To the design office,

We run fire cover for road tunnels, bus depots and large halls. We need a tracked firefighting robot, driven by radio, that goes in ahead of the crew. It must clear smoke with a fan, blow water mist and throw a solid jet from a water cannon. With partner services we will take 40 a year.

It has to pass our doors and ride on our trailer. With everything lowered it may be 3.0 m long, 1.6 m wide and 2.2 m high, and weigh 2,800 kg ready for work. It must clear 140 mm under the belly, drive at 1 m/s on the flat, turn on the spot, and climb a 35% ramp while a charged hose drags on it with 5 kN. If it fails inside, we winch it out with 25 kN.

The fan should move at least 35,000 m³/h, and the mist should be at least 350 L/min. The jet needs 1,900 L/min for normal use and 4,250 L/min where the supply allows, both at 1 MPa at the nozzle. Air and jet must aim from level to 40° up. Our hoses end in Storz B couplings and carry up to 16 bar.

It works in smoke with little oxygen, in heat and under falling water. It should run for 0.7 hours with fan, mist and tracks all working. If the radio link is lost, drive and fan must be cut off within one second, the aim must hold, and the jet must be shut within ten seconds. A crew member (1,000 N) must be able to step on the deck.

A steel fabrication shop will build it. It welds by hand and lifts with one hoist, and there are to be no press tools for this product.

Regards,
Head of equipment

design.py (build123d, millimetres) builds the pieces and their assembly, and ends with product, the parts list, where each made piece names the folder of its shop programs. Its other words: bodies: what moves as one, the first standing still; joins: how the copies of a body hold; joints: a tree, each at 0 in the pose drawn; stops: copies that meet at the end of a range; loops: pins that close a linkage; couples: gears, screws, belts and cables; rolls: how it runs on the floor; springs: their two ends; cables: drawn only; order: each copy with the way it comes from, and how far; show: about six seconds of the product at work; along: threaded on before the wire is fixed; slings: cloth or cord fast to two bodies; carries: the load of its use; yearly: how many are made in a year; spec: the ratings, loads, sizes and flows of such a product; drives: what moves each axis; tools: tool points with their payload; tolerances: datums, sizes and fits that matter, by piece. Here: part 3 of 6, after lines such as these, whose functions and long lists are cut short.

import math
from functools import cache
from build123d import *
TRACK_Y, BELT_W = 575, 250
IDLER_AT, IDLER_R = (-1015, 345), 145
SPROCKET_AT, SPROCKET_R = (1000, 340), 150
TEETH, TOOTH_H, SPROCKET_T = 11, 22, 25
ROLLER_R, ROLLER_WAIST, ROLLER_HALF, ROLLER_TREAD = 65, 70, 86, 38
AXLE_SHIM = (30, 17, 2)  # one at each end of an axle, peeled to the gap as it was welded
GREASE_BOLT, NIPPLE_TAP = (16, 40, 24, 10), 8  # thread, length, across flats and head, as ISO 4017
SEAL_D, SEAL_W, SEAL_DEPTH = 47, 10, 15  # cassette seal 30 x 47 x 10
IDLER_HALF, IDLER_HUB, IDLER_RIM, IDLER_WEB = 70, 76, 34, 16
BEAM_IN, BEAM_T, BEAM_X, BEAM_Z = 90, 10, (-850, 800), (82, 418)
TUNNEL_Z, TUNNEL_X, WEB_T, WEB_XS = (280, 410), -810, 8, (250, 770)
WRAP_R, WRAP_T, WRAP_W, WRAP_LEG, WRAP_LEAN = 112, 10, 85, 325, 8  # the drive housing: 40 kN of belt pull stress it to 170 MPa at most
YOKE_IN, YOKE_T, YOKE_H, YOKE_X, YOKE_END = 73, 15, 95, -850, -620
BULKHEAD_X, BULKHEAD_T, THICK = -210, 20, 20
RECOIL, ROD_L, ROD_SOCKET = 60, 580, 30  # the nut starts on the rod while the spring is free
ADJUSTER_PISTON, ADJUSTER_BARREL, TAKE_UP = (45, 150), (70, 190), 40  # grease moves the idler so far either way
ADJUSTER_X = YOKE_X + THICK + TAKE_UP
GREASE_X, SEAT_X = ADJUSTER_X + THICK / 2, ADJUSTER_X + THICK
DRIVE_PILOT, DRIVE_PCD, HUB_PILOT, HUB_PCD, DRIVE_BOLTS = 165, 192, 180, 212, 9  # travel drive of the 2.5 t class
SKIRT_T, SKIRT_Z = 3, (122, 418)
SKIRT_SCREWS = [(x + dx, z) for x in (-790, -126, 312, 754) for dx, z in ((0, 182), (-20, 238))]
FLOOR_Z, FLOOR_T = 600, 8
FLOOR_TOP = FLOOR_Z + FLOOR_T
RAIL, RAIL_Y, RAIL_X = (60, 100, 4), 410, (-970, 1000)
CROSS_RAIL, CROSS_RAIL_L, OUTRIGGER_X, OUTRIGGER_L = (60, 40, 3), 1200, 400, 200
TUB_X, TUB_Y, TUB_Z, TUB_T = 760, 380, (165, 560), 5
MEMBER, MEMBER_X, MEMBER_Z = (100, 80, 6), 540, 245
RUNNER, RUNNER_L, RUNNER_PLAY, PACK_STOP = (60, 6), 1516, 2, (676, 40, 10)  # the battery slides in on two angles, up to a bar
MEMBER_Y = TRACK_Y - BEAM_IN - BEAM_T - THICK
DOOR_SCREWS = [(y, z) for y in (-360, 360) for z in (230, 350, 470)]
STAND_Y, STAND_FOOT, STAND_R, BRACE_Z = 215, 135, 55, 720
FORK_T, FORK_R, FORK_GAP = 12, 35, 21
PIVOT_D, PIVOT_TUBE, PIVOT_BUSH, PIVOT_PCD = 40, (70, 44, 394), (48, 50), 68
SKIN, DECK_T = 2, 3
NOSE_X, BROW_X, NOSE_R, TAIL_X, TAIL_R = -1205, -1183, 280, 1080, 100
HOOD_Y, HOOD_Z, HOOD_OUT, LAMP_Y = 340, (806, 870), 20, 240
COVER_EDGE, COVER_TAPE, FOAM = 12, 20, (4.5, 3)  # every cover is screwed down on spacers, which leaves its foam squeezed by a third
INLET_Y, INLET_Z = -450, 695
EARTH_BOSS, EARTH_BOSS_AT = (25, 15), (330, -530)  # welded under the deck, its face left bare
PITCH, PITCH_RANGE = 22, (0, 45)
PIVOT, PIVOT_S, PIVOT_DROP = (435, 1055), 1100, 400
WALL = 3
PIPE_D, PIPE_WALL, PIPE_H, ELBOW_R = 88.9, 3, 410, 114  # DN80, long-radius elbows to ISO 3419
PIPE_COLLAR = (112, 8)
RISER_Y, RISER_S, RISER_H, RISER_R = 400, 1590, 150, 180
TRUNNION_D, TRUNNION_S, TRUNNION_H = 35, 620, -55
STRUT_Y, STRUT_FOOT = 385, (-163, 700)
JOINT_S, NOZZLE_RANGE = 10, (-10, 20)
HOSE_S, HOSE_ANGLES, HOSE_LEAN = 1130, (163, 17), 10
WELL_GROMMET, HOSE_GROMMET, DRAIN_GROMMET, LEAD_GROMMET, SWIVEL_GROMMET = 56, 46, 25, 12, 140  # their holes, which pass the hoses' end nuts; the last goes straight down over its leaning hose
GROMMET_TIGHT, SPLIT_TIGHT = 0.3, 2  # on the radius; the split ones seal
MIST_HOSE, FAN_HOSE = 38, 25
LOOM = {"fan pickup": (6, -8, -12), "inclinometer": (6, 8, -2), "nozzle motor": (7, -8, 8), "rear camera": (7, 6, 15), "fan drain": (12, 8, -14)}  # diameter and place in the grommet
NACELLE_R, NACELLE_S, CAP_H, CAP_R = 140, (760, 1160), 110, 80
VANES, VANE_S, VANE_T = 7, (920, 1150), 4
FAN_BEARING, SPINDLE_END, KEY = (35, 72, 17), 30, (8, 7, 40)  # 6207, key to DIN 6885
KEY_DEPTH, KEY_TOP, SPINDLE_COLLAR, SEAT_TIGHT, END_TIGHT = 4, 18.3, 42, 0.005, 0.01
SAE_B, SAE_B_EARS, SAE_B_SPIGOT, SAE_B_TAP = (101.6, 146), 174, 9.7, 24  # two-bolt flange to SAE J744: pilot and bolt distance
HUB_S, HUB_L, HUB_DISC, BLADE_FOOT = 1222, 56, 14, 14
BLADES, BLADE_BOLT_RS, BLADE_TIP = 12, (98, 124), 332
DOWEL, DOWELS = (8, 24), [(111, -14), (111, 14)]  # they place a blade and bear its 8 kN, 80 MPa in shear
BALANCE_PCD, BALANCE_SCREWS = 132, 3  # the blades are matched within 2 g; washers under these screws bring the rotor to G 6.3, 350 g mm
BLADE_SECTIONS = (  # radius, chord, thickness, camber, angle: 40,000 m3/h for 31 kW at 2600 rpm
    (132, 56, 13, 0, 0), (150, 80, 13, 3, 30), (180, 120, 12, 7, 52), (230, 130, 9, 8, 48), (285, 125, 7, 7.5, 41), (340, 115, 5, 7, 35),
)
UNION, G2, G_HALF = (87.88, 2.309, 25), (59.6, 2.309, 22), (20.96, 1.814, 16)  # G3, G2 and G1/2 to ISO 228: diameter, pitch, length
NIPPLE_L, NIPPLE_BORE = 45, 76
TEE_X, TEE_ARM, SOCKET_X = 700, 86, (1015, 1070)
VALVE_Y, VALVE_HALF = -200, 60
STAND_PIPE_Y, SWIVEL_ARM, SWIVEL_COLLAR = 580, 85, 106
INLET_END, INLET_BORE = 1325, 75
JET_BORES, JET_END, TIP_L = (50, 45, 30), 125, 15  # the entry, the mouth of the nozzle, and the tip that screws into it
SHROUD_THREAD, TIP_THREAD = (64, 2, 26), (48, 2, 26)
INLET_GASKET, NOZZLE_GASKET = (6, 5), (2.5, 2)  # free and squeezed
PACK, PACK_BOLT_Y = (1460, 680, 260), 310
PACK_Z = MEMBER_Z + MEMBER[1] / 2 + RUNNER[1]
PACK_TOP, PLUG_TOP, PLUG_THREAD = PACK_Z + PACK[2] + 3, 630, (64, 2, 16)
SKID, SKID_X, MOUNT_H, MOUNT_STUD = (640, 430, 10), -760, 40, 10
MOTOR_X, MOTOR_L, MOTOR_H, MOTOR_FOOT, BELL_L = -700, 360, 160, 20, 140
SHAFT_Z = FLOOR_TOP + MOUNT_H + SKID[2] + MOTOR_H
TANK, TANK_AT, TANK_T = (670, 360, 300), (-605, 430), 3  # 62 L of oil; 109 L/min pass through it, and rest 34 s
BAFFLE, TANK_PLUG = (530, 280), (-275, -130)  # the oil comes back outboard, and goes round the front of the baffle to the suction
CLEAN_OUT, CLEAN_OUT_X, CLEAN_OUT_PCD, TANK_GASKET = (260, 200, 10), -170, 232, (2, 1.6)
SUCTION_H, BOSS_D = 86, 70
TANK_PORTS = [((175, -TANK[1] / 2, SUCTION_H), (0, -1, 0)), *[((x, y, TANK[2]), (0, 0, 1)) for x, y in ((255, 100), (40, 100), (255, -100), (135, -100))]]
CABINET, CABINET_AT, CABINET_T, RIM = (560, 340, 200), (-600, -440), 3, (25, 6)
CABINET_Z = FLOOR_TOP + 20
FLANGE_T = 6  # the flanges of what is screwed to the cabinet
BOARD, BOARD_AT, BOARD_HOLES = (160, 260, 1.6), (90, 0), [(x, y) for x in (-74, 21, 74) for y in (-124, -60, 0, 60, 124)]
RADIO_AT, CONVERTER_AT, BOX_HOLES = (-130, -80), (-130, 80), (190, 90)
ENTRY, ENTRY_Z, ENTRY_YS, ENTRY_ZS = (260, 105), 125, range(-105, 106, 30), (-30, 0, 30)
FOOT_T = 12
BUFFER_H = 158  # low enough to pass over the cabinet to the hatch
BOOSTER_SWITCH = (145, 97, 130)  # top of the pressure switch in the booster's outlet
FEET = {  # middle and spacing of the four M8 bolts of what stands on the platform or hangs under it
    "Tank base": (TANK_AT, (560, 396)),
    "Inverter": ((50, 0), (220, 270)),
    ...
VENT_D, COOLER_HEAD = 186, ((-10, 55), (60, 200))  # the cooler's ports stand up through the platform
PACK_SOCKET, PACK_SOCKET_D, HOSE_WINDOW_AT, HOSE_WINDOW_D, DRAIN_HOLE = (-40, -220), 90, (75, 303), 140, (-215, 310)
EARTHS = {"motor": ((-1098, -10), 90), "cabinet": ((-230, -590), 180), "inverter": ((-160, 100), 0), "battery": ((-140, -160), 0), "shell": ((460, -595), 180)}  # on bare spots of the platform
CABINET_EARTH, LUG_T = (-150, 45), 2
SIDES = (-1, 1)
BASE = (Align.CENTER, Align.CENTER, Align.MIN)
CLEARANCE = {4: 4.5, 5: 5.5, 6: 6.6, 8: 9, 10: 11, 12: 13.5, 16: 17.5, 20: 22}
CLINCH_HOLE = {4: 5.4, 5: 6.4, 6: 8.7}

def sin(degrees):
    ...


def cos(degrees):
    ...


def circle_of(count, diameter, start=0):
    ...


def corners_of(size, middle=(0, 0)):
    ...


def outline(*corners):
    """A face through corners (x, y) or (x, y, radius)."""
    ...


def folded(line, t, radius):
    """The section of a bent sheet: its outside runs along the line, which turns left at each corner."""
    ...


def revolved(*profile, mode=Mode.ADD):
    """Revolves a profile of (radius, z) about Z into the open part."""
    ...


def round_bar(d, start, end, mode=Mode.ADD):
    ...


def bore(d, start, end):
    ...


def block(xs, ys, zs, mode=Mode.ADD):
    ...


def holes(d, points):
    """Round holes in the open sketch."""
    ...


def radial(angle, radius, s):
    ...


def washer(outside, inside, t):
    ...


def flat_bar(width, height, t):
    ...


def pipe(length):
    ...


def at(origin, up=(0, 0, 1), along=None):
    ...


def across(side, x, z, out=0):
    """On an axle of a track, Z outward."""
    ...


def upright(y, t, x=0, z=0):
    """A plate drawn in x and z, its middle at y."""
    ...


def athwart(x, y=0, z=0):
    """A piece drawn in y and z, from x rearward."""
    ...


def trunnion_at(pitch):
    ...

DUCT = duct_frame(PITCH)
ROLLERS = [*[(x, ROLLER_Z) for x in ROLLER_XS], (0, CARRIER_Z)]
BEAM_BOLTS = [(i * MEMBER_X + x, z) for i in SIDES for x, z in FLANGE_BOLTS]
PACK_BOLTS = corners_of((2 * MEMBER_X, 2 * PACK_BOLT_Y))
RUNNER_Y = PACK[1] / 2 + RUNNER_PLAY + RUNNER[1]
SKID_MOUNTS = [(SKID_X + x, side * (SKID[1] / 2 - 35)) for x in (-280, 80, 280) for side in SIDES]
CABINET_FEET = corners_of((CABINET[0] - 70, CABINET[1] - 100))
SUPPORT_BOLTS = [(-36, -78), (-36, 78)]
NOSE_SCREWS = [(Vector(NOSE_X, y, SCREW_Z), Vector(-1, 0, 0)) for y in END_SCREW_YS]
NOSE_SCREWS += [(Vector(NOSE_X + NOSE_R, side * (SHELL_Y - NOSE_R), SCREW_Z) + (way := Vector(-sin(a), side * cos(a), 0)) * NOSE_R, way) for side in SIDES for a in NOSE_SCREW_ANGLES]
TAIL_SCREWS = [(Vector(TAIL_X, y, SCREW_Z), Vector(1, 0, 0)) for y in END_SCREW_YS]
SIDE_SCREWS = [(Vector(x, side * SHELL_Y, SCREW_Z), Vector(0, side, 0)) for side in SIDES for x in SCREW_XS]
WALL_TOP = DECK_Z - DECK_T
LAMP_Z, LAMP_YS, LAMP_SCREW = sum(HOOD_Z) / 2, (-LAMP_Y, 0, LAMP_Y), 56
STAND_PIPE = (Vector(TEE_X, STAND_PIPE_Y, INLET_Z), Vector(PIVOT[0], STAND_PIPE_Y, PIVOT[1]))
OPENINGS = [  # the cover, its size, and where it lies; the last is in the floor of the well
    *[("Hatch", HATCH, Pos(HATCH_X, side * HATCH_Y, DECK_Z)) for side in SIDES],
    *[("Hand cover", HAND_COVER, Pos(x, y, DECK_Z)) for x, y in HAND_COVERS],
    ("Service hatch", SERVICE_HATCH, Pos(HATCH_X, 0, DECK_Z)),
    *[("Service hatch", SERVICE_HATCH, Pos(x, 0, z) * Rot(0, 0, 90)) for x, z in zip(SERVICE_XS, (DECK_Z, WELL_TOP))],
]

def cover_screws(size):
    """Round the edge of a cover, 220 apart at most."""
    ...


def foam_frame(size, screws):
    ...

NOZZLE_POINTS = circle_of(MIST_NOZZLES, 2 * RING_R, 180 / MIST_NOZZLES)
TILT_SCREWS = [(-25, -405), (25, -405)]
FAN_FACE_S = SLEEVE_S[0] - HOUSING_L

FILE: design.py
def make_fan_hub():
    with BuildPart() as part:
        r = SPINDLE_END / 2
        revolved((r + 0.5, 0), (NACELLE_R, 0), (NACELLE_R, HUB_DISC), (35, HUB_DISC), (35, HUB_L - 1), (34, HUB_L), (r, HUB_L), (r, 0.5))
        block((0, KEY_TOP), (-KEY[0] / 2, KEY[0] / 2), (0, HUB_L), Mode.SUBTRACT)
        with BuildSketch():
            with Locations(*BLADE_BOLTS, *BALANCE_HOLES):
                Circle(4)
            with Locations(*HUB_DOWELS):
                Circle(DOWEL[0] / 2)
        extrude(amount=HUB_DISC, mode=Mode.SUBTRACT)
    return part.part


BLADE_BOLTS = [p for radius in BLADE_BOLT_RS for p in circle_of(BLADES, 2 * radius)]
BALANCE_HOLES = circle_of(BLADES, BALANCE_PCD)
HUB_DOWELS = [(x * cos(a) - y * sin(a), x * sin(a) + y * cos(a)) for a in range(0, 360, 360 // BLADES) for x, y in DOWELS]


def blade_section(radius, chord, thickness, camber, angle):
    with BuildSketch(Plane.YZ.offset(radius)) as section:
        with BuildLine():
            tail, nose = [[Vector(0, BLADE_FOOT / 2 + side) + radial(angle, end * chord / 2, 0) for side in SIDES] for end in SIDES]
            for k, side in enumerate(SIDES):
                ThreePointArc(tail[k], Vector(0, BLADE_FOOT / 2) + radial(angle + 90, camber + side * thickness / 2, 0), nose[k])
            Line(*tail)
            Line(*nose)
        make_face()
    return section.sketch


def aerofoil():
    """The neck twists out of the foot, and the blade goes on from it."""
    sections = [blade_section(*sizes) for sizes in BLADE_SECTIONS]
    with BuildPart() as part:
        loft(sections[:3])
        loft(sections[2:])
    return part.part


def make_blade():
    """Along X, with its foot on z = 0; the tip follows the taper of the intake."""
    with BuildPart() as part:
        add(aerofoil())
        revolved((0, -60), (BLADE_TIP + 1, -60), (BLADE_TIP - 3, 76), (0, 76), mode=Mode.INTERSECT)
        for low, high in ((-60, 0), (BLADE_FOOT, 76)):
            bore(2 * NACELLE_R + 2, (0, 0, low), (0, 0, high))
        with BuildSketch():
            add(outline((84, -21, 4), (138, -35, 4), (138, 35, 4), (84, 21, 4)))
            holes(CLEARANCE[8], [(radius, 0) for radius in BLADE_BOLT_RS])
            holes(DOWEL[0], DOWELS)
        extrude(amount=BLADE_FOOT)
    return part.part


def make_blade_dowel():
    with BuildPart() as part:
        r, length = DOWEL[0] / 2, DOWEL[1]
        revolved((0, 0), (r - 0.8, 0), (r, 0.8), (r, length - 0.8), (r - 0.8, length), (0, length))
    return part.part


def make_balance_washer():
    return washer(16, 8.4, 1.6)


def make_blade_ring():
    with BuildPart() as part:
        with BuildSketch():
            Circle(NACELLE_R)
            Circle(82, mode=Mode.SUBTRACT)
            holes(CLEARANCE[8], BLADE_BOLTS)
        extrude(amount=5)
    return part.part


def make_hub_washer():
    return washer(48, CLEARANCE[10], 6)


# ======== Water. The jet: inlet, tee, jet valve, swivel hose, swivel on the pitch axis, riser, top pipe, monitor joint, nozzle.

RISER = [Vector(0, PIPE_H, RISER_S), Vector(RISER_Y, RISER_H, RISER_S), Vector(RISER_Y, -PIVOT_DROP, PIVOT_S)]
RISER_WAYS = [(b - a).normalized() for a, b in zip(RISER, RISER[1:])]
RISER_ENDS = (RISER[0] + RISER_WAYS[0] * ELBOW_R, RISER[2] - RISER_WAYS[1] * (SWIVEL_ARM + NIPPLE_L))
TOP_PIPE_S = (JOINT_S + 90 + NIPPLE_L, RISER_S - ELBOW_R)
SWIVEL_HOSE_L = (STAND_PIPE[1] - STAND_PIPE[0]).length - ELBOW_R - SWIVEL_ARM - NIPPLE_L
VALVE_ENDS = [VALVE_Y + side * (VALVE_HALF + NIPPLE_L) for side in SIDES]
COOLING_X, COOLING_HOLE = 930, 22
PIPE_BORE = PIPE_D - 2 * PIPE_WALL


def male_end(thread, z, way):
    """The profile of a thread that starts at a shoulder at z: relief, crest, chamfer."""
    d, pitch, length = thread
    return [(d / 2 - pitch, z), (d / 2 - pitch, z + way * 4), (d / 2, z + way * 4), (d / 2, z + way * (length - 1.5)), (d / 2 - 1.5, z + way * length)]


def union_nut(start, way):
    """The captive nut of a bought unit, from the gasket in its seat outward."""
    start, way = Vector(start), Vector(way)
    round_bar(106, start - way * 8, start + way * UNION[2])
    bore(UNION[0], start, start + way * UNION[2])


def make_pipe_nipple():
    """Welded to a pipe at z = 0."""
    with BuildPart() as part:
        shoulder = NIPPLE_L - UNION[2]
        revolved((NIPPLE_BORE / 2, 0), (PIPE_D / 2, 0), (47, 3), (47, shoulder), *male_end(UNION, shoulder, 1), (NIPPLE_BORE / 2, NIPPLE_L))
    return part.part


def make_top_pipe():
    return pipe(TOP_PIPE_S[1] - TOP_PIPE_S[0])


def make_pipe_collar():
    return washer(PIPE_COLLAR[0], PIPE_D + 0.3, PIPE_COLLAR[1])


def make_elbow():
    """From the origin along Z, turning toward X."""
    with BuildPart() as part:
        with BuildSketch():
            Circle(PIPE_D / 2)
            Circle(PIPE_BORE / 2, mode=Mode.SUBTRACT)
        revolve(axis=Axis((ELBOW_R, 0, 0), (0, 1, 0)), revolution_arc=90)
    return part.part


def make_riser():
    with BuildPart() as part:
        with BuildLine() as path:
            FilletPolyline(RISER_ENDS[0], RISER[1], RISER_ENDS[1], radius=RISER_R)
        with BuildSketch(Plane(RISER_ENDS[0], z_dir=RISER_WAYS[0])):
            Circle(PIPE_D / 2)
            Circle(PIPE_BORE / 2, mode=Mode.SUBTRACT)
        sweep(path=path.line)
    return part.part


def swivel_elbow():
    """Along Z from the origin, and out along X to a union."""
    with Locations((0, 0, 0)):
        Sphere(46)
    round_bar(90, (0, 0, 0), (SWIVEL_ARM - 8, 0, 0))
    union_nut((SWIVEL_ARM, 0, 0), (1, 0, 0))
    bore(77, (0, 0, 0), (SWIVEL_ARM, 0, 0))
    bore(76, (0, 0, 0), (0, 0, 125))
    with Locations((0, 0, 0)):
        Sphere(39, mode=Mode.SUBTRACT)


def make_swivel_body():
    with BuildPart() as part:
        revolved((0, 0), (44, 0), (44, 56), (60, 60), (60, 120), (45, 120), (45, 70), (0, 70))
        swivel_elbow()
    return part.part


def make_swivel_spigot():
    with BuildPart() as part:
        reach = STAND_PIPE_Y - RISER_Y - 70.05
        revolved((0, 0), (44, 0), (44, 50), (44.97, 51), (44.97, reach), (0, reach))
        swivel_elbow()
    return part.part


def make_monitor_joint():
    """The socket of the ball joint, with worm gear and motor on the left."""
    with BuildPart() as part:
        Sphere(56)
        split(bisect_by=Plane.XY.offset(-18), keep=Keep.TOP)
        revolved((0, 30), (42, 30), (46, 82), (0, 82))
        union_nut((0, 0, 90), (0, 0, 1))
        round_bar(72, (-40, 0, 18), (-98, 0, 18))
        round_bar(48, (-84, 34, -6), (-84, -36, 112))
        loop = [Vector(-84, -22, -4), Vector(-255, -148, 88), Vector(-205, -72, 124), Vector(-90, -30, 100)]
        for start, end in zip(loop, loop[1:]):  # the loop of the motor's lead, drawn as part of the unit
            round_bar(26, start, end)
        with Locations(*loop[:3]):
            Sphere(14)
        Sphere(46.05, mode=Mode.SUBTRACT)
        revolved((0, 0), (30, 0), (30, 45), (39, 90), (0, 90), mode=Mode.SUBTRACT)
    return part.part


def make_monitor_ball():
    with BuildPart() as part:
        Sphere(46)
        revolved((0, 0), (31, 0), (31, -55), (35, -60), (35, -85), (0, -85))
        bore(JET_BORES[0], (0, 0, 46), (0, 0, -85))
        bore(G2[0], (0, 0, G2[2] + NOZZLE_GASKET[1] - 85), (0, 0, -85))
    return part.part


def make_jet_nozzle():
    """At 1 MPa it throws 4,250 L/min, or 1,900 with the tip in. Z runs forward from the monitor joint."""
    with BuildPart() as part:
        entry, mouth, seat, floor = JET_BORES[0] / 2, JET_BORES[1] / 2, TIP_THREAD[0] / 2, JET_END - TIP_THREAD[2] - 2
        outside = [*reversed(male_end(G2, 0, -1)), (35, 0), (35, 28), *male_end(SHROUD_THREAD, 28, 1), (29, 54), (29, JET_END)]
        revolved((entry, -G2[2]), *outside, (seat, JET_END), (seat, floor + 6), (seat + 0.5, floor + 6), (seat + 0.5, floor), (mouth, floor), (mouth, 50))
    return part.part


def make_jet_tip():
    """From its shoulder on the nozzle forward."""
    with BuildPart() as part:
        bore_r = JET_BORES[2] / 2
        revolved((JET_BORES[1] / 2 - 1.5, -TIP_THREAD[2]), *reversed(male_end(TIP_THREAD, 0, -1)), (29, 0), (29, TIP_L - 2), (27, TIP_L), (bore_r, TIP_L), (bore_r, 5))
    return part.part


def make_nozzle_gasket():
    return washer(G2[0] - 3, JET_BORES[0], NOZZLE_GASKET[0])


def make_nozzle_shroud():
    with BuildPart() as part:
        r, length = SHROUD_THREAD[0] / 2, SHROUD_THREAD[2]
        revolved((r, 0), (40, 0), (49, 12), (52, 120), (50, 122), (43, 122), (43, length), (r, length))
    return part.part


def make_inlet_socket():
    with BuildPart() as part:
        length, r = SOCKET_X[1] - SOCKET_X[0], UNION[0] / 2
        groove, floor = length - UNION[2], length - UNION[2] - INLET_GASKET[1]
        revolved((NIPPLE_BORE / 2, 0), (PIPE_D / 2, 0), (52, 8), (52, length), (r, length), (r, groove), (r + 1, groove), (r + 1, floor), (NIPPLE_BORE / 2, floor))
    return part.part


def make_inlet_gasket():
    return washer(UNION[0], NIPPLE_BORE, INLET_GASKET[0])


def make_hose_inlet():
    """From its shoulder on the socket rearward; the Storz coupling screws on its far end."""
    with BuildPart() as part:
        end = INLET_END - SOCKET_X[1]
        revolved((INLET_BORE / 2, -25), *reversed(male_end(UNION, 0, -1)), (47, 0), (47, 120), (43, 120), (43, 132), (47, 132), (47, 180), (43, 180), (43, 192), (47, 192), (47, end), *male_end(UNION, end, 1), (INLET_BORE / 2, end + 25))
    return part.part


def make_storz_coupling():
    """Storz B, lugs 89 apart."""
    with BuildPart() as part:
        revolved((UNION[0] / 2, 0), (56, 0), (58, 22), (58, 48), (46, 54), (40, 100), (33, 100), (33, 60), (INLET_BORE / 2, UNION[2]), (UNION[0] / 2, UNION[2]))
        with PolarLocations(56, 6):
            Box(10, 12, 44, align=BASE)
    return part.part


def make_inlet_pipe():
    with BuildPart() as part:
        add(pipe(SOCKET_X[0] - TEE_X - TEE_ARM))
        bore(COOLING_HOLE, (0, 0, COOLING_X - TEE_X - TEE_ARM), (PIPE_D, 0, COOLING_X - TEE_X - TEE_ARM))
    return part.part


def make_cooling_nipple():
    with BuildPart() as part:
        revolved((6, -6), (10.8, -6), (10.8, 0), (14, 0), (14, 24), *male_end(G_HALF, 24, 1), (6, 24 + G_HALF[2]))
    return part.part


def make_cooling_valve():
    with BuildPart() as part:
        block((-18, 18), (-18, 18), (0, 60))
        round_bar(36, (0, 18, 40), (0, 70, 40))
        bore(G_HALF[0], (0, 0, 0), (0, 0, G_HALF[2]))
    return part.part


def make_tee():
    with BuildPart() as part:
        round_bar(PIPE_D, (-TEE_ARM, 0, 0), (TEE_ARM, 0, 0))
        round_bar(PIPE_D - 0.2, (0, 0, 0), (0, TEE_ARM, 0))
        bore(PIPE_BORE, (-TEE_ARM, 0, 0), (TEE_ARM, 0, 0))
        bore(PIPE_BORE - 0.2, (0, 0, 0), (0, TEE_ARM, 0))
    return part.part


def make_valve_pipe():
    return pipe(VALVE_ENDS[0] - INLET_Y - TEE_ARM)


def make_cross_pipe():
    return pipe(STAND_PIPE_Y - ELBOW_R - VALVE_ENDS[1])


def make_swivel_hose():
    """From its union at z = 0. It lets the swivel find its own place on the pitch axis; its braid bears the pressure."""
    with BuildPart() as part:
        neck, r = SWIVEL_HOSE_L - UNION[2], NIPPLE_BORE / 2
        revolved((r, 0), (50, 0), (50, 30), (47, 30), (47, neck - 40), (SWIVEL_COLLAR / 2, neck - 40), (SWIVEL_COLLAR / 2, neck), *male_end(UNION, neck, 1), (r, SWIVEL_HOSE_L))
        union_nut((0, 0, 0), (0, 0, -1))
        bore(NIPPLE_BORE, (0, 0, 0), (0, 0, SWIVEL_HOSE_L))
    return part.part


def make_mist_reducer():
    with BuildPart() as part:
        revolved((24, 0), (PIPE_D / 2, 0), (PIPE_D / 2, 10), (34, 22), (34, 30), *male_end(G2, 30, 1), (24, 30 + G2[2]))
    return part.part


def inline_body(length):
    """A G2 socket at z = 0, and a G2 spigot beyond the length."""
    revolved((24, G2[2]), (G2[0] / 2, G2[2]), (G2[0] / 2, 0), (38, 0), (38, length), (G2[0] / 2, length), (G2[0] / 2, length + G2[2]), (24, length + G2[2]))


def make_strainer():
    with BuildPart() as part:
        round_bar(64, (0, 0, 65), (-90, 0, 115))
        inline_body(140)
        bore(48, (0, 0, G2[2]), (0, 0, 140))
    return part.part

def make_mist_valve():
    with BuildPart() as part:
        round_bar(60, (0, 0, 55), (110, 0, 55))
        inline_body(90)
        bore(48, (0, 0, G2[2]), (0, 0, 90))
    return part.part


def make_jet_valve():
    """The water runs along Z; the stem and its actuator point to X."""
    with BuildPart() as part:
        round_bar(124, (0, 0, 8 - VALVE_HALF), (0, 0, VALVE_HALF - 8))
        for side in SIDES:
            union_nut((0, 0, side * VALVE_HALF), (0, 0, side))
        round_bar(44, (50, 0, 0), (85, 0, 0))
        block((85, 185), (-55, 55), (-60, 60))
        round_bar(70, (140, 0, 60), (140, 0, 130))  # the spring that shuts it
        Sphere(52.05, mode=Mode.SUBTRACT)
        bore(70, (0, 0, -VALVE_HALF), (0, 0, VALVE_HALF))
        bore(18.1, (0, 0, 0), (110, 0, 0))
    return part.part


def make_jet_valve_ball():
    with BuildPart() as part:
        Sphere(52)
        round_bar(18, (0, 0, 0), (110, 0, 0))
        bore(66, (0, 0, -52), (0, 0, 52))
    return part.part


def make_pipe_support():
    with BuildPart() as part:
        high = INLET_Z - FLOOR_TOP
        extrude(Plane.XZ * folded([(-52, 0), (FLOOR_T, 0), (FLOOR_T, high - 14)], FLOOR_T, 12), 92, both=True)
        bore(PIPE_D + 0.4, (-1, 0, high), (FLOOR_T + 1, 0, high))
        for x, y in SUPPORT_BOLTS:
            bore(CLEARANCE[8], (x, y, 0), (x, y, FLOOR_T))
    return part.part


def foot(name):
    """The flange by which a unit is bolted to the platform."""
    size = FEET[name][1]
    with BuildSketch() as face:
        RectangleRounded(size[0] + 24, size[1] + 24, 8)
        holes(CLEARANCE[8], corners_of(size))
    extrude(face.sketch, FOOT_T)


def make_booster_pump():
    with BuildPart() as part:
        foot("Booster pump")
        z = INLET_Z - FLOOR_TOP
        block((-70, 90), (-45, 45), (10, z))
        for d, start, end in ((90, -130, -10), (110, -10, 100), (165, 100, 170), (76, 170, 254)):
            round_bar(d, (start, 0, z), (end, 0, z))
        bore(G2[0], (254, 0, z), (254 - G2[2], 0, z))
        bore(48, (254, 0, z), (150, 0, z))
        round_bar(44, (145, 0, z - 30), (145, 115, z - 30))
        round_bar(24, (*BOOSTER_SWITCH[:2], z - 30), BOOSTER_SWITCH)  # the pressure switch
        for x in (-100, -50):
            round_bar(22, (x, 0, z), (x, 60, z))
    return part.part


# ======== Power unit, hydraulics and electrics

MOTOR_BOLTS = corners_of((240, 310), (-MOTOR_L / 2, 0))
BELL_BOLTS = circle_of(4, 265, 45)
LID_SCREWS = [*[(x, side * (CABINET[1] / 2 - COVER_EDGE)) for x in (-240, -80, 80, 240) for side in SIDES], *corners_of((CABINET[0] - 2 * COVER_EDGE, 120))]
CLEAN_OUT_SCREWS = circle_of(8, CLEAN_OUT_PCD)
BOX_SCREWS = corners_of(BOX_HOLES, RADIO_AT) + corners_of(BOX_HOLES, CONVERTER_AT)
STANDOFFS = [(BOARD_AT[0] + x, BOARD_AT[1] + y) for x, y in BOARD_HOLES]
ENTRY_SCREWS = corners_of((ENTRY[0] + 10, ENTRY[1] + 10))
VALVE_SECTIONS, VALVE_FACE = (-75, -25, 25, 75), -70  # left track, right track, pitch, booster
WORK_PORTS, MAIN_PORT = {-1: (-12, 35), 1: (12, 80)}, (140, 50)  # along the bank, and height: 50 from port to port, for nuts of 22; 60 to the return's nut of 41
PITCH_PORTS = [[(VALVE_SECTIONS[2] - side * 12, hand * 26 + side * 13) for side in SIDES] for hand in SIDES]  # on top, 35 apart, for nuts of 17
BOOSTER_INLET, SENSE_PORT, FLUSH_PORT, TOP_PORT_Z = (VALVE_SECTIONS[3] + 5, 0), (-MAIN_PORT[0], -28), (-MAIN_PORT[0], 25), 112
PUMP_SECTIONS, GEAR_PUMP = (130, 325), (400, 484)
CASE_DRAIN, FLUSH_OUT, SENSE_IN, GEAR_OUT = (178, 0, 76), (228, 0, 76), (300, 37, 90), (sum(GEAR_PUMP) / 2, 0, 58)  # ports of the pump
SUCTION_DROP = SHAFT_Z - FLOOR_TOP - FLOOR_T - SUCTION_H
TANK_FITTINGS = ("Suction fitting", "Return filter", "Filler cap", "Drain fitting", "Oil sensor")
TANK_DRAINS = [(16, (45, -20), (1, 0, 0)), (16, (22, -48), (0, -1, 0)), (24, (-18, -48), (0, -1, 0))]  # from travel drives, fan motor and pump
FILTER_PORT, LOOP_PORT, COOLER_PORT = (62, 0, 22), 40, 50  # the last two are heights: above the pump's axis; above the platform, for a spanner on a nut of 46


def make_traction_battery():
    with BuildPart() as part:
        Box(*PACK, align=BASE)
        fillet(part.edges().filter_by(Axis.Z), 20)
        for x, y in PACK_BOLTS:
            bore(12, (x, y, 0), (x, y, 24))
        round_bar(PACK_SOCKET_D, (*PACK_SOCKET, PACK[2]), (*PACK_SOCKET, PACK[2] + 3))
        bore(PLUG_THREAD[0], (*PACK_SOCKET, PACK[2] + 3), (*PACK_SOCKET, PACK[2] - PLUG_THREAD[2]))
    return part.part


def make_pack_plug():
    """It fills the grommet in the platform. Its coupling ring is drawn as part of it"""
    with BuildPart() as part:
        r, (d, _, length) = PACK_SOCKET_D / 2 - 3, PLUG_THREAD
        revolved((0, -length), (d / 2, -length), (d / 2, 0), (r, 0), (r, PLUG_TOP - PACK_TOP, 3), (0, PLUG_TOP - PACK_TOP))
    return part.part


def rubber_mount(d, height):
    """An M8 stud below, and an M8 socket above."""
    with BuildPart() as part:
        revolved((0, -MOUNT_STUD), (4, -MOUNT_STUD), (4, 0), (d / 2, 0), (d / 2, 3), (d / 2 - 3, height / 2), (d / 2, height - 3), (d / 2, height), (4, height), (4, height - 12), (0, height - 12))
    return part.part


def make_motor_mount():
    return rubber_mount(40, MOUNT_H)


def make_cabinet_mount():
    return rubber_mount(30, CABINET_Z - FLOOR_TOP)


def make_motor_skid():
    with BuildPart() as part:
        with BuildSketch():
            RectangleRounded(*SKID[:2], 30)
            with Locations((190, 0)):
                RectangleRounded(160, 260, 30, mode=Mode.SUBTRACT)
            holes(CLEARANCE[8], [(x - SKID_X, y) for x, y in SKID_MOUNTS])
            holes(10, [(x + MOTOR_X - SKID_X, y) for x, y in MOTOR_BOLTS])
        extrude(amount=SKID[2])
    return part.part


def make_main_motor():
    """Along X, its flange at x = 0."""
    with BuildPart() as part:
        round_bar(270, (-MOTOR_L, 0, 0), (-18, 0, 0))
        for x in range(40 - MOTOR_L, -40, 40):
            round_bar(284, (x, 0, 0), (x + 14, 0, 0))
        round_bar(300, (-18, 0, 0), (0, 0, 0))
        block((-320, -40), (-170, 170), (-MOTOR_H, MOTOR_FOOT - MOTOR_H))
        block((-300, -60), (-70, 70), (MOTOR_FOOT - MOTOR_H, -100))
        block((-250, -110), (-190, -110), (-10, 100))
        for x, y in MOTOR_BOLTS:
            bore(CLEARANCE[10], (x, y, -MOTOR_H), (x, y, MOTOR_FOOT - MOTOR_H))
        for y, z in BELL_BOLTS:
            bore(12, (0, y, z), (-18, y, z))
        bore(42.1, (0, 0, 0), (-330, 0, 0))
        bore(152, (-69.9, 0, 0), (-270.1, 0, 0))
    return part.part


def make_main_motor_shaft():
    with BuildPart() as part:
        round_bar(42.02, (-328, 0, 0), (70, 0, 0))
        round_bar(150, (-270, 0, 0), (-70, 0, 0))  # the rotor
        block((5, 50), (-6, 6), (15, 24))  # the key ends with the hub, short of the spider
    return part.part


def make_pump_coupling():
    with BuildPart() as part:
        for d, start, end in ((80, 1, 50), (95, 50, 90), (70, 90, BELL_L - 11)):
            round_bar(d, (start, 0, 0), (end, 0, 0))
        bore(42, (1, 0, 0), (72, 0, 0))
        bore(25, (72, 0, 0), (BELL_L, 0, 0))
        block((1, 72), (-6, 6), (0, 24.3), Mode.SUBTRACT)
        block((72, BELL_L), (-4, 4), (0, 15.8), Mode.SUBTRACT)
    return part.part


def make_bell_housing():
    with BuildPart() as part:
        pilot = SAE_B[0] / 2
        revolved((105, 0), (150, 0), (150, 14), (114, 14), (92, BELL_L), (pilot, BELL_L), (pilot, BELL_L - 24), (86, BELL_L - 24))
        for x, y in BELL_BOLTS:
            bore(CLEARANCE[12], (x, y, 0), (x, y, 14))
        for side in SIDES:
            bore(12, (side * SAE_B[1] / 2, 0, BELL_L), (side * SAE_B[1] / 2, 0, BELL_L - 24))
    return part.part


def make_tandem_pump():
    """Along X from its SAE B face: the closed-loop pump of the fan, the load-sensing pump of tracks and cylinders, and the booster's gear pump."""
    with BuildPart() as part:
        round_bar(SAE_B[0] - 0.06, (-10, 0, 0), (0, 0, 0))
        with BuildSketch(Plane.YZ):
            SlotOverall(176, 70)
            Circle(60)
            holes(CLEARANCE[12], [(side * SAE_B[1] / 2, 0) for side in SIDES])
        extrude(amount=15)
        round_bar(112, (15, 0, 0), (GEAR_PUMP[0], 0, 0))
        for x, side in zip(PUMP_SECTIONS, SIDES):
            block((x - 65, x + 65), (-60, 60), (-70, 70))
            block((x - 60, x + 10), (-25, 25), (70, 110))  # its control
            round_bar(34, (x, side * 60, 0), (x, side * 80, 0))
            bore(85, (x - 40.1, 0, 0), (x + 40.1, 0, 0))
        with BuildSketch(Plane.YZ.offset(GEAR_PUMP[0])):
            RectangleRounded(80, 100, 16)
        extrude(amount=GEAR_PUMP[1] - GEAR_PUMP[0])
        round_bar(34, (PUMP_SECTIONS[0], 60, LOOP_PORT), (PUMP_SECTIONS[0], 80, LOOP_PORT))  # where the fan's oil comes back
        round_bar(66, (PUMP_SECTIONS[0], 0, -70), (PUMP_SECTIONS[0], 0, -SUCTION_DROP))  # one suction, DN50, for charge pump, second pump and gear pump
        round_bar(70, (PUMP_SECTIONS[0], -38, -SUCTION_DROP), (PUMP_SECTIONS[0], 60, -SUCTION_DROP))
        block((FLUSH_OUT[0] - 20, FLUSH_OUT[0] + 20), (-35, 35), (30, 66))  # the flushing valve, which lets the loop's hot oil out at 16 bar, past the case
        for x, y, z in (CASE_DRAIN, FLUSH_OUT, GEAR_OUT):
            round_bar(24, (x, y, 48), (x, y, z))
        round_bar(16, Vector(SENSE_IN) - Vector(0, 14, 0), SENSE_IN)
        bore(25.1, (-10, 0, 0), (GEAR_PUMP[1] - 20, 0, 0))
    return part.part


def make_pump_shaft():
    with BuildPart() as part:
        round_bar(24.98, (-55, 0, 0), (GEAR_PUMP[1] - 22, 0, 0))
        for x in PUMP_SECTIONS:
            round_bar(84, (x - 40, 0, 0), (x + 40, 0, 0))  # the cylinder blocks
        block((-52, -14), (-4, 4), (9, 15.5))
    return part.part


def make_tank_base():
    with BuildPart() as part:
        with BuildSketch():
            RectangleRounded(TANK[0] + 20, TANK[1] + 66, 12)
            holes(CLEARANCE[8], corners_of(FEET["Tank base"][1]))
            holes(20, [TANK_PLUG])
        extrude(amount=FLOOR_T)
    return part.part


def make_baffle():
    return flat_bar(*BAFFLE, TANK_T)


def make_tank_shell():
    with BuildPart() as part:
        length, width, height = TANK
        extrude(Plane.YZ * folded([(width / 2, 0), (width / 2, height), (-width / 2, height), (-width / 2, 0)], TANK_T, 4), length / 2 - TANK_T, both=True)
        for point, way in TANK_PORTS:
            bore(BOSS_D + 0.5, point, Vector(point) - Vector(way) * TANK_T)
        bore(CLEAN_OUT[1], (CLEAN_OUT_X, 0, height), (CLEAN_OUT_X, 0, height - TANK_T))
    return part.part


def clean_out(inside, hole, t):
    with BuildPart() as part:
        with BuildSketch():
            Circle(CLEAN_OUT[0] / 2)
            if inside:
                Circle(inside / 2, mode=Mode.SUBTRACT)
            holes(hole, CLEAN_OUT_SCREWS)
        extrude(amount=t)
    return part.part


def make_tank_ring():
    return clean_out(CLEAN_OUT[1], 6, CLEAN_OUT[2])


def make_tank_gasket():
    return clean_out(CLEAN_OUT[1], CLEARANCE[6], TANK_GASKET[0])


def make_tank_cover():
    return clean_out(0, CLEARANCE[6], FLANGE_T)


def make_tank_end():
    with BuildPart() as part:
        _, width, height = TANK
        extrude(outline((width / 2, 0), (width / 2, height, 7), (-width / 2, height, 7), (-width / 2, 0)), TANK_T)
    return part.part


def make_tank_boss():
    with BuildPart() as part:
        r, spigot = G2[0] / 2, BOSS_D / 2
        revolved((r, -5), (spigot, -5), (spigot, 0), (spigot + 5, 0), (spigot + 5, G2[2]), (r, G2[2]))
    return part.part


def tank_fitting(*profile):
    with BuildPart() as part:
        revolved((24, -G2[2]), (G2[0] / 2, -G2[2]), (G2[0] / 2, 0), *profile)
    return part.part


def make_suction_fitting():
    return tank_fitting((37, 0), (37, 10), (32, 10), (32, 22), (24, 22))


def make_filler_cap():
    return tank_fitting((40, 0), (40, 40, 8), (0, 40), (0, 30), (24, 30))


def make_return_filter():
    with BuildPart() as part:
        add(tank_fitting((48, 0), (48, 70, 8), (0, 70), (0, 50), (24, 50)))
        round_bar(42, Vector(FILTER_PORT) - Vector(32, 0, 0), FILTER_PORT)
    return part.part


def make_drain_fitting():
    with BuildPart() as part:
        add(tank_fitting((37, 0), (37, 38, 4), (0, 38), (0, 30), (24, 30)))
        for d, point, way in TANK_DRAINS:
            round_bar(d, Vector(*point, 20) - Vector(way) * 23, (*point, 20))
    return part.part


def make_oil_sensor():
    with BuildPart() as part:
        add(tank_fitting((37, 0), (37, 12), (25, 12), (25, 40, 4), (0, 40), (0, 8), (24, 8)))
        round_bar(14, (0, 0, 8), (0, 0, -200))
    return part.part


def make_valve_bank():
    """Three closed-centre sections signal their highest load to the pump. The fourth is open-centre, with an inlet of its own."""
    with BuildPart() as part:
        foot("Valve bank")
        block((-165, 165), (-50, 50), (10, 90))
        for x in VALVE_SECTIONS:
            block((x - 23, x + 23), (-54, 54), (10, 100))
            block((x - 19, x + 19), (54, 120), (28, 86))  # the actuator of the spool
            if x != VALVE_SECTIONS[2]:
                for along, z in WORK_PORTS.values():
                    round_bar(20, (x + along, -54, z), (x + along, VALVE_FACE, z))
        for side, d in zip(SIDES, (30, 38)):  # from the pump, and to the cooler
            round_bar(d, (side * MAIN_PORT[0], -50, MAIN_PORT[1]), (side * MAIN_PORT[0], VALVE_FACE, MAIN_PORT[1]))
        for d, points in ((16, [*PITCH_PORTS[0], *PITCH_PORTS[1], SENSE_PORT]), (24, [BOOSTER_INLET, FLUSH_PORT])):
            for x, y in points:
                round_bar(d, (x, y, 88), (x, y, TOP_PORT_Z))
    return part.part


def make_oil_cooler():
    """It hangs under the platform between the tracks, so Z is downward and Y to the left. Its fan blows outside air rearward through the core."""
    with BuildPart() as part:
        foot("Oil cooler")
        block((0, 62), (-240, 240), (0, 400))
        for z in range(50, 380, 20):
            block((56, 62), (-200, 200), (z, z + 8), Mode.SUBTRACT)
        round_bar(350, (-40, 0, 210), (0, 0, 210))
        for d in range(330, 130, -30):  # the grille
            bore(d, (-40, 0, 210), (-34, 0, 210))
            round_bar(d - 20, (-40, 0, 210), (-34, 0, 210))
        round_bar(120, (-75, 0, 210), (0, 0, 210))
        xs, (y0, y1) = COOLER_HEAD
        block(xs, (-y1, -y0), (-FLOOR_T - COOLER_PORT - 28, 0))
    return part.part


def make_vent_fan():
    """It draws the air of the body down through the platform."""
    with BuildPart() as part:
        foot("Vent fan")
        round_bar(VENT_D + 14, (0, 0, 0), (0, 0, 70))
        for d in range(VENT_D, 90, -26):  # the grille
            bore(d, (0, 0, 0), (0, 0, 70))
            round_bar(d - 20, (0, 0, 0), (0, 0, 70))
        for turn in (0, 90):
            with Locations(Rot(0, 0, turn)):
                Box(VENT_D + 4, 8, 70, align=BASE)
    return part.part


def make_inverter():
    with BuildPart() as part:
        foot("Inverter")
        block((-120, 120), (-120, 120), (10, 100))
        for x in range(-110, 111, 20):
            block((x - 3, x + 3), (-110, 110), (100, 118))
    return part.part


def make_buffer_battery():
    with BuildPart() as part:
        foot("Buffer battery")
        block((-72, 72), (-130, 130), (10, BUFFER_H - 12))
        for x in (20, 55):
            round_bar(16, (x, 100, BUFFER_H - 12), (x, 100, BUFFER_H))
    return part.part


def make_cabinet():
    with BuildPart() as part:
        length, y, z = CABINET[0], CABINET[1] / 2, CABINET[2]
        extrude(Plane.YZ * folded([(-y, z), (-y, 0), (y, 0), (y, z)], CABINET_T, 3), length / 2 - CABINET_T, both=True)
        for d, points in ((CLEARANCE[8], CABINET_FEET), (CLINCH_HOLE[5], BOX_SCREWS), (4.2, STANDOFFS)):
            with BuildSketch():
                with Locations(*points):
                    Circle(d / 2)
            extrude(amount=CABINET_T, mode=Mode.SUBTRACT)
    return part.part


def make_cabinet_rim():
    with BuildPart() as part:
        with BuildSketch():
            RectangleRounded(*CABINET[:2], 2)
            RectangleRounded(CABINET[0] - 2 * RIM[0], CABINET[1] - 2 * RIM[0], 10, mode=Mode.SUBTRACT)
            holes(5, LID_SCREWS)
        extrude(amount=RIM[1])
    return part.part


def cabinet_end():
    y, z = CABINET[1] / 2, CABINET[2]
    return outline((-y, 0, 6), (y, 0, 6), (y, z), (-y, z))


def make_cabinet_front():
    with BuildPart() as part:
        extrude(cabinet_end(), CABINET_T)
    return part.part


def make_cabinet_back():
    with BuildPart() as part:
        with BuildSketch():
            add(cabinet_end())
            with Locations((0, ENTRY_Z)):
                RectangleRounded(ENTRY[0] - 14, ENTRY[1] - 14, 8, mode=Mode.SUBTRACT)
                holes(CLINCH_HOLE[5], ENTRY_SCREWS)
            holes(CLINCH_HOLE[6], [CABINET_EARTH])
        extrude(amount=CABINET_T)
    return part.part


def make_cable_entry():
    with BuildPart() as part:
        with BuildSketch():
            RectangleRounded(ENTRY[0] + 26, ENTRY[1] + 26, 8)
            holes(CLEARANCE[5], ENTRY_SCREWS)
            holes(12, [(y, z) for y in ENTRY_YS for z in ENTRY_ZS])
        extrude(amount=FLANGE_T)
    return part.part


def grommet(d, grip, seats=None, sealing=False):
    """Pushed into a hole of that size, until its lip catches behind the sheet. A split one closes on its hoses and leads: diameter and place of each."""
    with BuildPart() as part:
        r = d / 2
        waist = r + (SPLIT_TIGHT if sealing else GROMMET_TIGHT)
        revolved((0, 3), (r + 4, 3, 1.5), (r + 4, 0), (waist, 0), (waist, -grip), (waist + 0.9, -grip), (r - 0.5, -grip - 4), (0, -grip - 4))
        for inside, x, y in seats or [(d - (6 if d > 20 else 4), 0, 0)]:
            bore(inside, (x, y, 3), (x, y, -grip - 4))
    return part.part


def make_well_grommet():
    return grommet(WELL_GROMMET, DECK_T, [(MIST_HOSE, 0, 0)], sealing=True)


def make_loom_grommet():
    return grommet(WELL_GROMMET, DECK_T, LOOM.values(), sealing=True)


def make_swivel_grommet():
    return grommet(SWIVEL_GROMMET, SKIN, [(SWIVEL_COLLAR - 3, 0, 0)])


def make_hose_grommet():
    return grommet(HOSE_GROMMET, WALL + 2, [(FAN_HOSE, 0, 0)], sealing=True)


def make_drain_grommet():
    return grommet(DRAIN_GROMMET, FLOOR_T)


def make_pack_grommet():
    return grommet(PACK_SOCKET_D, FLOOR_T)


def make_window_grommet():
    return grommet(HOSE_WINDOW_D, FLOOR_T)


def make_lead_grommet():
    return grommet(LEAD_GROMMET, VANE_T)


def make_lid_gasket():
    return foam_frame(CABINET, LID_SCREWS)


def make_lid_spacer():
    return washer(9, 5.3, FOAM[1])


def make_earth_lug():
    with BuildPart() as part:
        with BuildSketch():
            with Locations((4, 0)):
                SlotOverall(21, 13)
            holes(6.4, [(0, 0)])
        extrude(amount=LUG_T)
        round_bar(7.8, (10, 0, 4), (25, 0, 4))
    return part.part


def make_cabinet_lid():
    with BuildPart() as part:
        with BuildSketch():
            RectangleRounded(CABINET[0] + 6, CABINET[1] + 6, 8)
            holes(CLEARANCE[5], LID_SCREWS)
        extrude(amount=CABINET_T)
    return part.part


def electric_box(height):
    with BuildPart() as part:
        with BuildSketch():
            RectangleRounded(BOX_HOLES[0] + 16, BOX_HOLES[1] + 20, 5)
            holes(CLEARANCE[5], corners_of(BOX_HOLES))
        extrude(amount=FLANGE_T)
        block((-85, 85), (-55, 55), (FLANGE_T, height))
    return part.part


def make_radio():
    return electric_box(60)


def make_converter():
    return electric_box(80)


def make_controller_board():
    with BuildPart() as part:
        with BuildSketch():
            RectangleRounded(*BOARD[:2], 3)
            holes(3.2, BOARD_HOLES)
        extrude(amount=BOARD[2])
    return part.part


def make_standoff():
    return washer(4.2, 3, 12)


# ======== Where each copy lies. Left comes before right.

WHEELS = [(across(side, x, z), ROLLER_HALF) for side in SIDES for x, z in ROLLERS] + [(across(side, *IDLER_AT), IDLER_HALF) for side in SIDES]
DRIVES = [across(side, *SPROCKET_AT) for side in SIDES]
ENDS = (Pos(0, 0, 0), Rot(180, 0, 0))
AXLE_ENDS = [[frame * end * Pos(0, 0, BEAM_IN + BEAM_T if half == ROLLER_HALF else YOKE_IN + YOKE_T) for end in ENDS] for frame, half in WHEELS]
STRUT_WAY = trunnion_at(PITCH).normalized()
STRUTS = [at((STRUT_FOOT[0], side * STRUT_Y, STRUT_FOOT[1]), STRUT_WAY, (0, 1, 0)) for side in SIDES]
PIVOTS = [at((PIVOT[0], side * (STAND_Y + THICK / 2), PIVOT[1]), (0, side, 0), (1, 0, 0)) for side in SIDES]
STRUT_PINS = [at((STRUT_FOOT[0], side * (STRUT_Y + FORK_GAP / 2 + FORK_T), STRUT_FOOT[1]), (0, side, 0)) for side in SIDES]
RETAINERS = [pin * Pos(0, 0, -2 * FORK_T - FORK_GAP - 0.3) * ENDS[1] for pin in STRUT_PINS] + [DUCT * at((side * (STRUT_Y + FORK_GAP / 2), TRUNNION_H, TRUNNION_S), (side, 0, 0)) for side in SIDES]
MONITOR = DUCT * Pos(0, PIPE_H, JOINT_S)
NOZZLE = MONITOR * Pos(0, 0, -85) * ENDS[1]
FAN_MOTOR = DUCT * Pos(0, 0, FAN_FACE_S)
BLADE_S = HUB_S + HUB_DISC
TILT = DUCT * Pos(0, TILT_SCREWS[0][1], PIVOT_S - PIVOT_TUBE[0] / 2 - WEB_T) * ENDS[1]
JET_VALVE = at((TEE_X, VALVE_Y, INLET_Z), (0, 1, 0), (1, 0, 0))
MIST_LINE = at((TEE_X - TEE_ARM, INLET_Y, INLET_Z), (-1, 0, 0), (0, 1, 0))
COOLING = at((COOLING_X, INLET_Y + PIPE_D / 2, INLET_Z), (0, 1, 0), (-1, 0, 0))
MOTOR, PUMP = Pos(MOTOR_X, 0, SHAFT_Z), Pos(MOTOR_X + BELL_L, 0, SHAFT_Z)
OIL_TANK = Pos(*TANK_AT, FLOOR_TOP + FLOOR_T)
TANK_BOSSES = [OIL_TANK * at(point, way, (1, 0, 0)) for point, way in TANK_PORTS]
CLEAN_OUT_TOP = OIL_TANK * Pos(CLEAN_OUT_X, 0, TANK[2] + CLEAN_OUT[2])
COOLER = Pos(*FEET["Oil cooler"][0], FLOOR_Z) * ENDS[1]
FLOOR_UNITS = ("Inverter", "Valve bank", "Vent fan", "Buffer battery")
LID = Pos(*CABINET_AT, CABINET_Z + CABINET[2] + RIM[1])
COVER_SCREWS = [place * Pos(x, y) for _, size, place in OPENINGS for x, y in cover_screws(size)]
COVER_GASKETS = {"Hatch": "Hatch gasket", "Hand cover": "Cover gasket", "Service hatch": "Service gasket"}
SHELL_SCREWS = NOSE_SCREWS + SIDE_SCREWS + TAIL_SCREWS
BOX = Pos(*CABINET_AT, CABINET_Z)
ENTRY_PLATE = BOX * athwart(CABINET[0] / 2, 0, ENTRY_Z)
LAMPS = [at((NOSE_X - HOOD_OUT, y, LAMP_Z), (-1, 0, 0), (0, 1, 0)) for y in LAMP_YS]
DOWN = Vector(0, -cos(HOSE_LEAN), sin(HOSE_LEAN))
MIST_FRAMES = [DUCT * Pos(x, y, 0) * ENDS[1] for x, y in NOZZLE_POINTS]
CABINET_LUG = BOX * at((CABINET[0] / 2, *CABINET_EARTH), (1, 0, 0), (0, 0, -1))
SHELL_LUG = at((*EARTH_BOSS_AT, WALL_TOP - EARTH_BOSS[1]), (0, 0, -1), (-1, 0, 0))
LUGS = [*[Pos(*point, FLOOR_TOP) * Rot(0, 0, turn) for point, turn in EARTHS.values()], CABINET_LUG, SHELL_LUG]


def on_duct(angle, radius, s, along=None):
    """On a round of the duct: Z outward, and Y rearward unless X is given."""
    out = radial(angle, 1, 0)
    return DUCT * at(radial(angle, radius, s), out, along - out * along.dot(out) if along else radial(angle + 90, 1, 0))


def spread(frame, points, z=0):
    return [frame * Pos(x, y, z) for x, y in points]


def behind(frames, t=0):
    """On the far face of a sheet, pointing away from it."""
    return [frame * Pos(0, 0, -t) * ENDS[1] for frame in frames]


def on_floor(name):
    return [Pos(*FEET[name][0], FLOOR_TOP)]


def track_plates(out, t, x=0, z=0):
    return [upright(side * (TRACK_Y + o), t, x, z) for side in SIDES for o in out]


def in_tunnel(x):
    """On the axis of the recoil spring: Z rearward, X outward."""
    return [at((x, side * TRACK_Y, IDLER_AT[1]), (1, 0, 0), (0, side, 0)) for side in SIDES]


def in_beam(z):
    """A level plate of the beam: Y outward."""
    return [at((0, side * TRACK_Y, z), (0, 0, side), (1, 0, 0)) for side in SIDES]


WORLD = Pos(0, 0, 0)
PLACES = {
    # Running gear
    "Track belt": [upright(side * TRACK_Y, 0) for side in SIDES],
    "Outer beam plate": track_plates([BEAM_IN + BEAM_T / 2], BEAM_T),
    "Inner beam plate": track_plates([-BEAM_IN - BEAM_T / 2], BEAM_T),
    "Drive housing": [drive * Pos(0, 0, -BEAM_IN - BEAM_T - WRAP_W) for drive in DRIVES],
    "Beam floor": in_beam(TUNNEL_Z[0] - WEB_T / 2),
    "Rear roof": in_beam(TUNNEL_Z[1] + WEB_T / 2),
    "Beam roof": [Pos((TUNNEL_X + BULKHEAD_X + BULKHEAD_T) / 2, side * TRACK_Y, TUNNEL_Z[1]) for side in SIDES],
    "Beam web": [athwart(x, side * TRACK_Y, IDLER_AT[1]) for side in SIDES for x in WEB_XS],
    "Bulkhead": in_tunnel(BULKHEAD_X),
    "Roller": [frame for frame, half in WHEELS if half == ROLLER_HALF],
    "Roller axle": [frame for frame, half in WHEELS if half == ROLLER_HALF],
    "Idler": [frame for frame, half in WHEELS if half == IDLER_HALF],
    "Idler axle": [frame for frame, half in WHEELS if half == IDLER_HALF],
    "Wheel bush": [frame * end * Pos(0, 0, half - SEAL_DEPTH) for frame, half in WHEELS for end in ENDS],
    "Wheel seal": [frame * end * Pos(0, 0, half - SEAL_W - 1) for frame, half in WHEELS for end in ENDS],
    "Axle shim": [frame * end * Pos(0, 0, (BEAM_IN if half == ROLLER_HALF else YOKE_IN) - AXLE_SHIM[2]) for frame, half in WHEELS for end in ENDS],
    "Axle bolt": [end for _, end in AXLE_ENDS],
    "Grease bolt": [end for end, _ in AXLE_ENDS],
    "Grease nipple": [end * Pos(0, 0, GREASE_BOLT[3]) for end, _ in AXLE_ENDS],
    "Yoke arm": track_plates([-YOKE_IN - YOKE_T / 2, YOKE_IN + YOKE_T / 2], YOKE_T, *IDLER_AT),
    "Yoke plate": in_tunnel(YOKE_X),
    "Adjuster piston": in_tunnel(YOKE_X + THICK),
    "Adjuster barrel": in_tunnel(ADJUSTER_X),
    "Adjuster bolt": behind(in_tunnel(YOKE_X)),
    "Stop tube": behind(in_tunnel(BULKHEAD_X)),
    "Recoil spring": in_tunnel(SEAT_X),
    "Tension rod": in_tunnel(ADJUSTER_X + ADJUSTER_BARREL[1] - ROD_SOCKET + ROD_L),
    "Tension nut": [athwart(BULKHEAD_X + BULKHEAD_T + x, side * TRACK_Y, IDLER_AT[1]) for side in SIDES for x in (0, 18)],
    "Drive motor": DRIVES,
    "Drive hub": DRIVES,
    "Oil plug": [drive * Pos(0, 0, 80) for drive in DRIVES],
    "Drive bolt": [p * ENDS[1] for drive in DRIVES for p in spread(drive, circle_of(DRIVE_BOLTS, DRIVE_PCD), -BEAM_IN - BEAM_T)],
    "Sprocket": [drive * Pos(0, 0, -SPROCKET_T / 2) for drive in DRIVES],
    "Sprocket bolt": [p for drive in DRIVES for p in spread(drive, circle_of(DRIVE_BOLTS, HUB_PCD), SPROCKET_T / 2)],
    "Beam bolt": [across(side, x, z, -BEAM_IN) for side in SIDES for x, z in BEAM_BOLTS],
    "Skirt": track_plates([(BELT_W - SKIRT_T) / 2], SKIRT_T),
    "Skirt spacer": [across(side, x, z, BEAM_IN + BEAM_T) for side in SIDES for x, z in SKIRT_SCREWS],
    "Skirt screw": [across(side, x, z, BELT_W / 2) for side in SIDES for x, z in SKIRT_SCREWS],
    # Frame
    "Tub": [WORLD],
    "Tub back": [athwart(TUB_X)],
    "Door frame": [athwart(-TUB_X - BEAM_T)],
    "Battery door": [athwart(-TUB_X - BEAM_T - 4)],
    "Door bolt": [at((-TUB_X - BEAM_T - 4, y, z), (-1, 0, 0)) for y, z in DOOR_SCREWS],
    "Cross member": [upright(0, 2 * MEMBER_Y, end * MEMBER_X, MEMBER_Z) for end in SIDES],
    "Beam flange": [upright(side * (MEMBER_Y + THICK / 2), THICK, end * MEMBER_X) for side in SIDES for end in SIDES],
    "Rail": [athwart(RAIL_X[0], side * RAIL_Y, FLOOR_Z - RAIL[1] / 2) for side in SIDES],
    "Cross rail": [upright(0, CROSS_RAIL_L, x + end * CROSS_RAIL[0] / 2, FLOOR_Z - CROSS_RAIL[1] / 2) for x, end in zip(RAIL_X, SIDES)],
    "Outrigger": [upright(side * (RAIL_Y + RAIL[0] / 2 + OUTRIGGER_L / 2), OUTRIGGER_L, end * OUTRIGGER_X, FLOOR_Z - CROSS_RAIL[1] / 2) for side in SIDES for end in SIDES],
    "Tow eye": [at((x + end * CROSS_RAIL[0], side * (RAIL_Y - RAIL[0] / 2 - THICK / 2) + end * THICK / 2, FLOOR_Z - 6), (0, -end, 0), (end, 0, 0)) for x, end in zip(RAIL_X, SIDES) for side in SIDES],

    "Runner": [at((0, side * RUNNER_Y, PACK_Z - RUNNER[1]), (-side, 0, 0), (0, -side, 0)) for side in SIDES],
    "Pack stop": [athwart(PACK[0] / 2 + 1, 0, PACK_Z + PACK_STOP[1] / 2)],
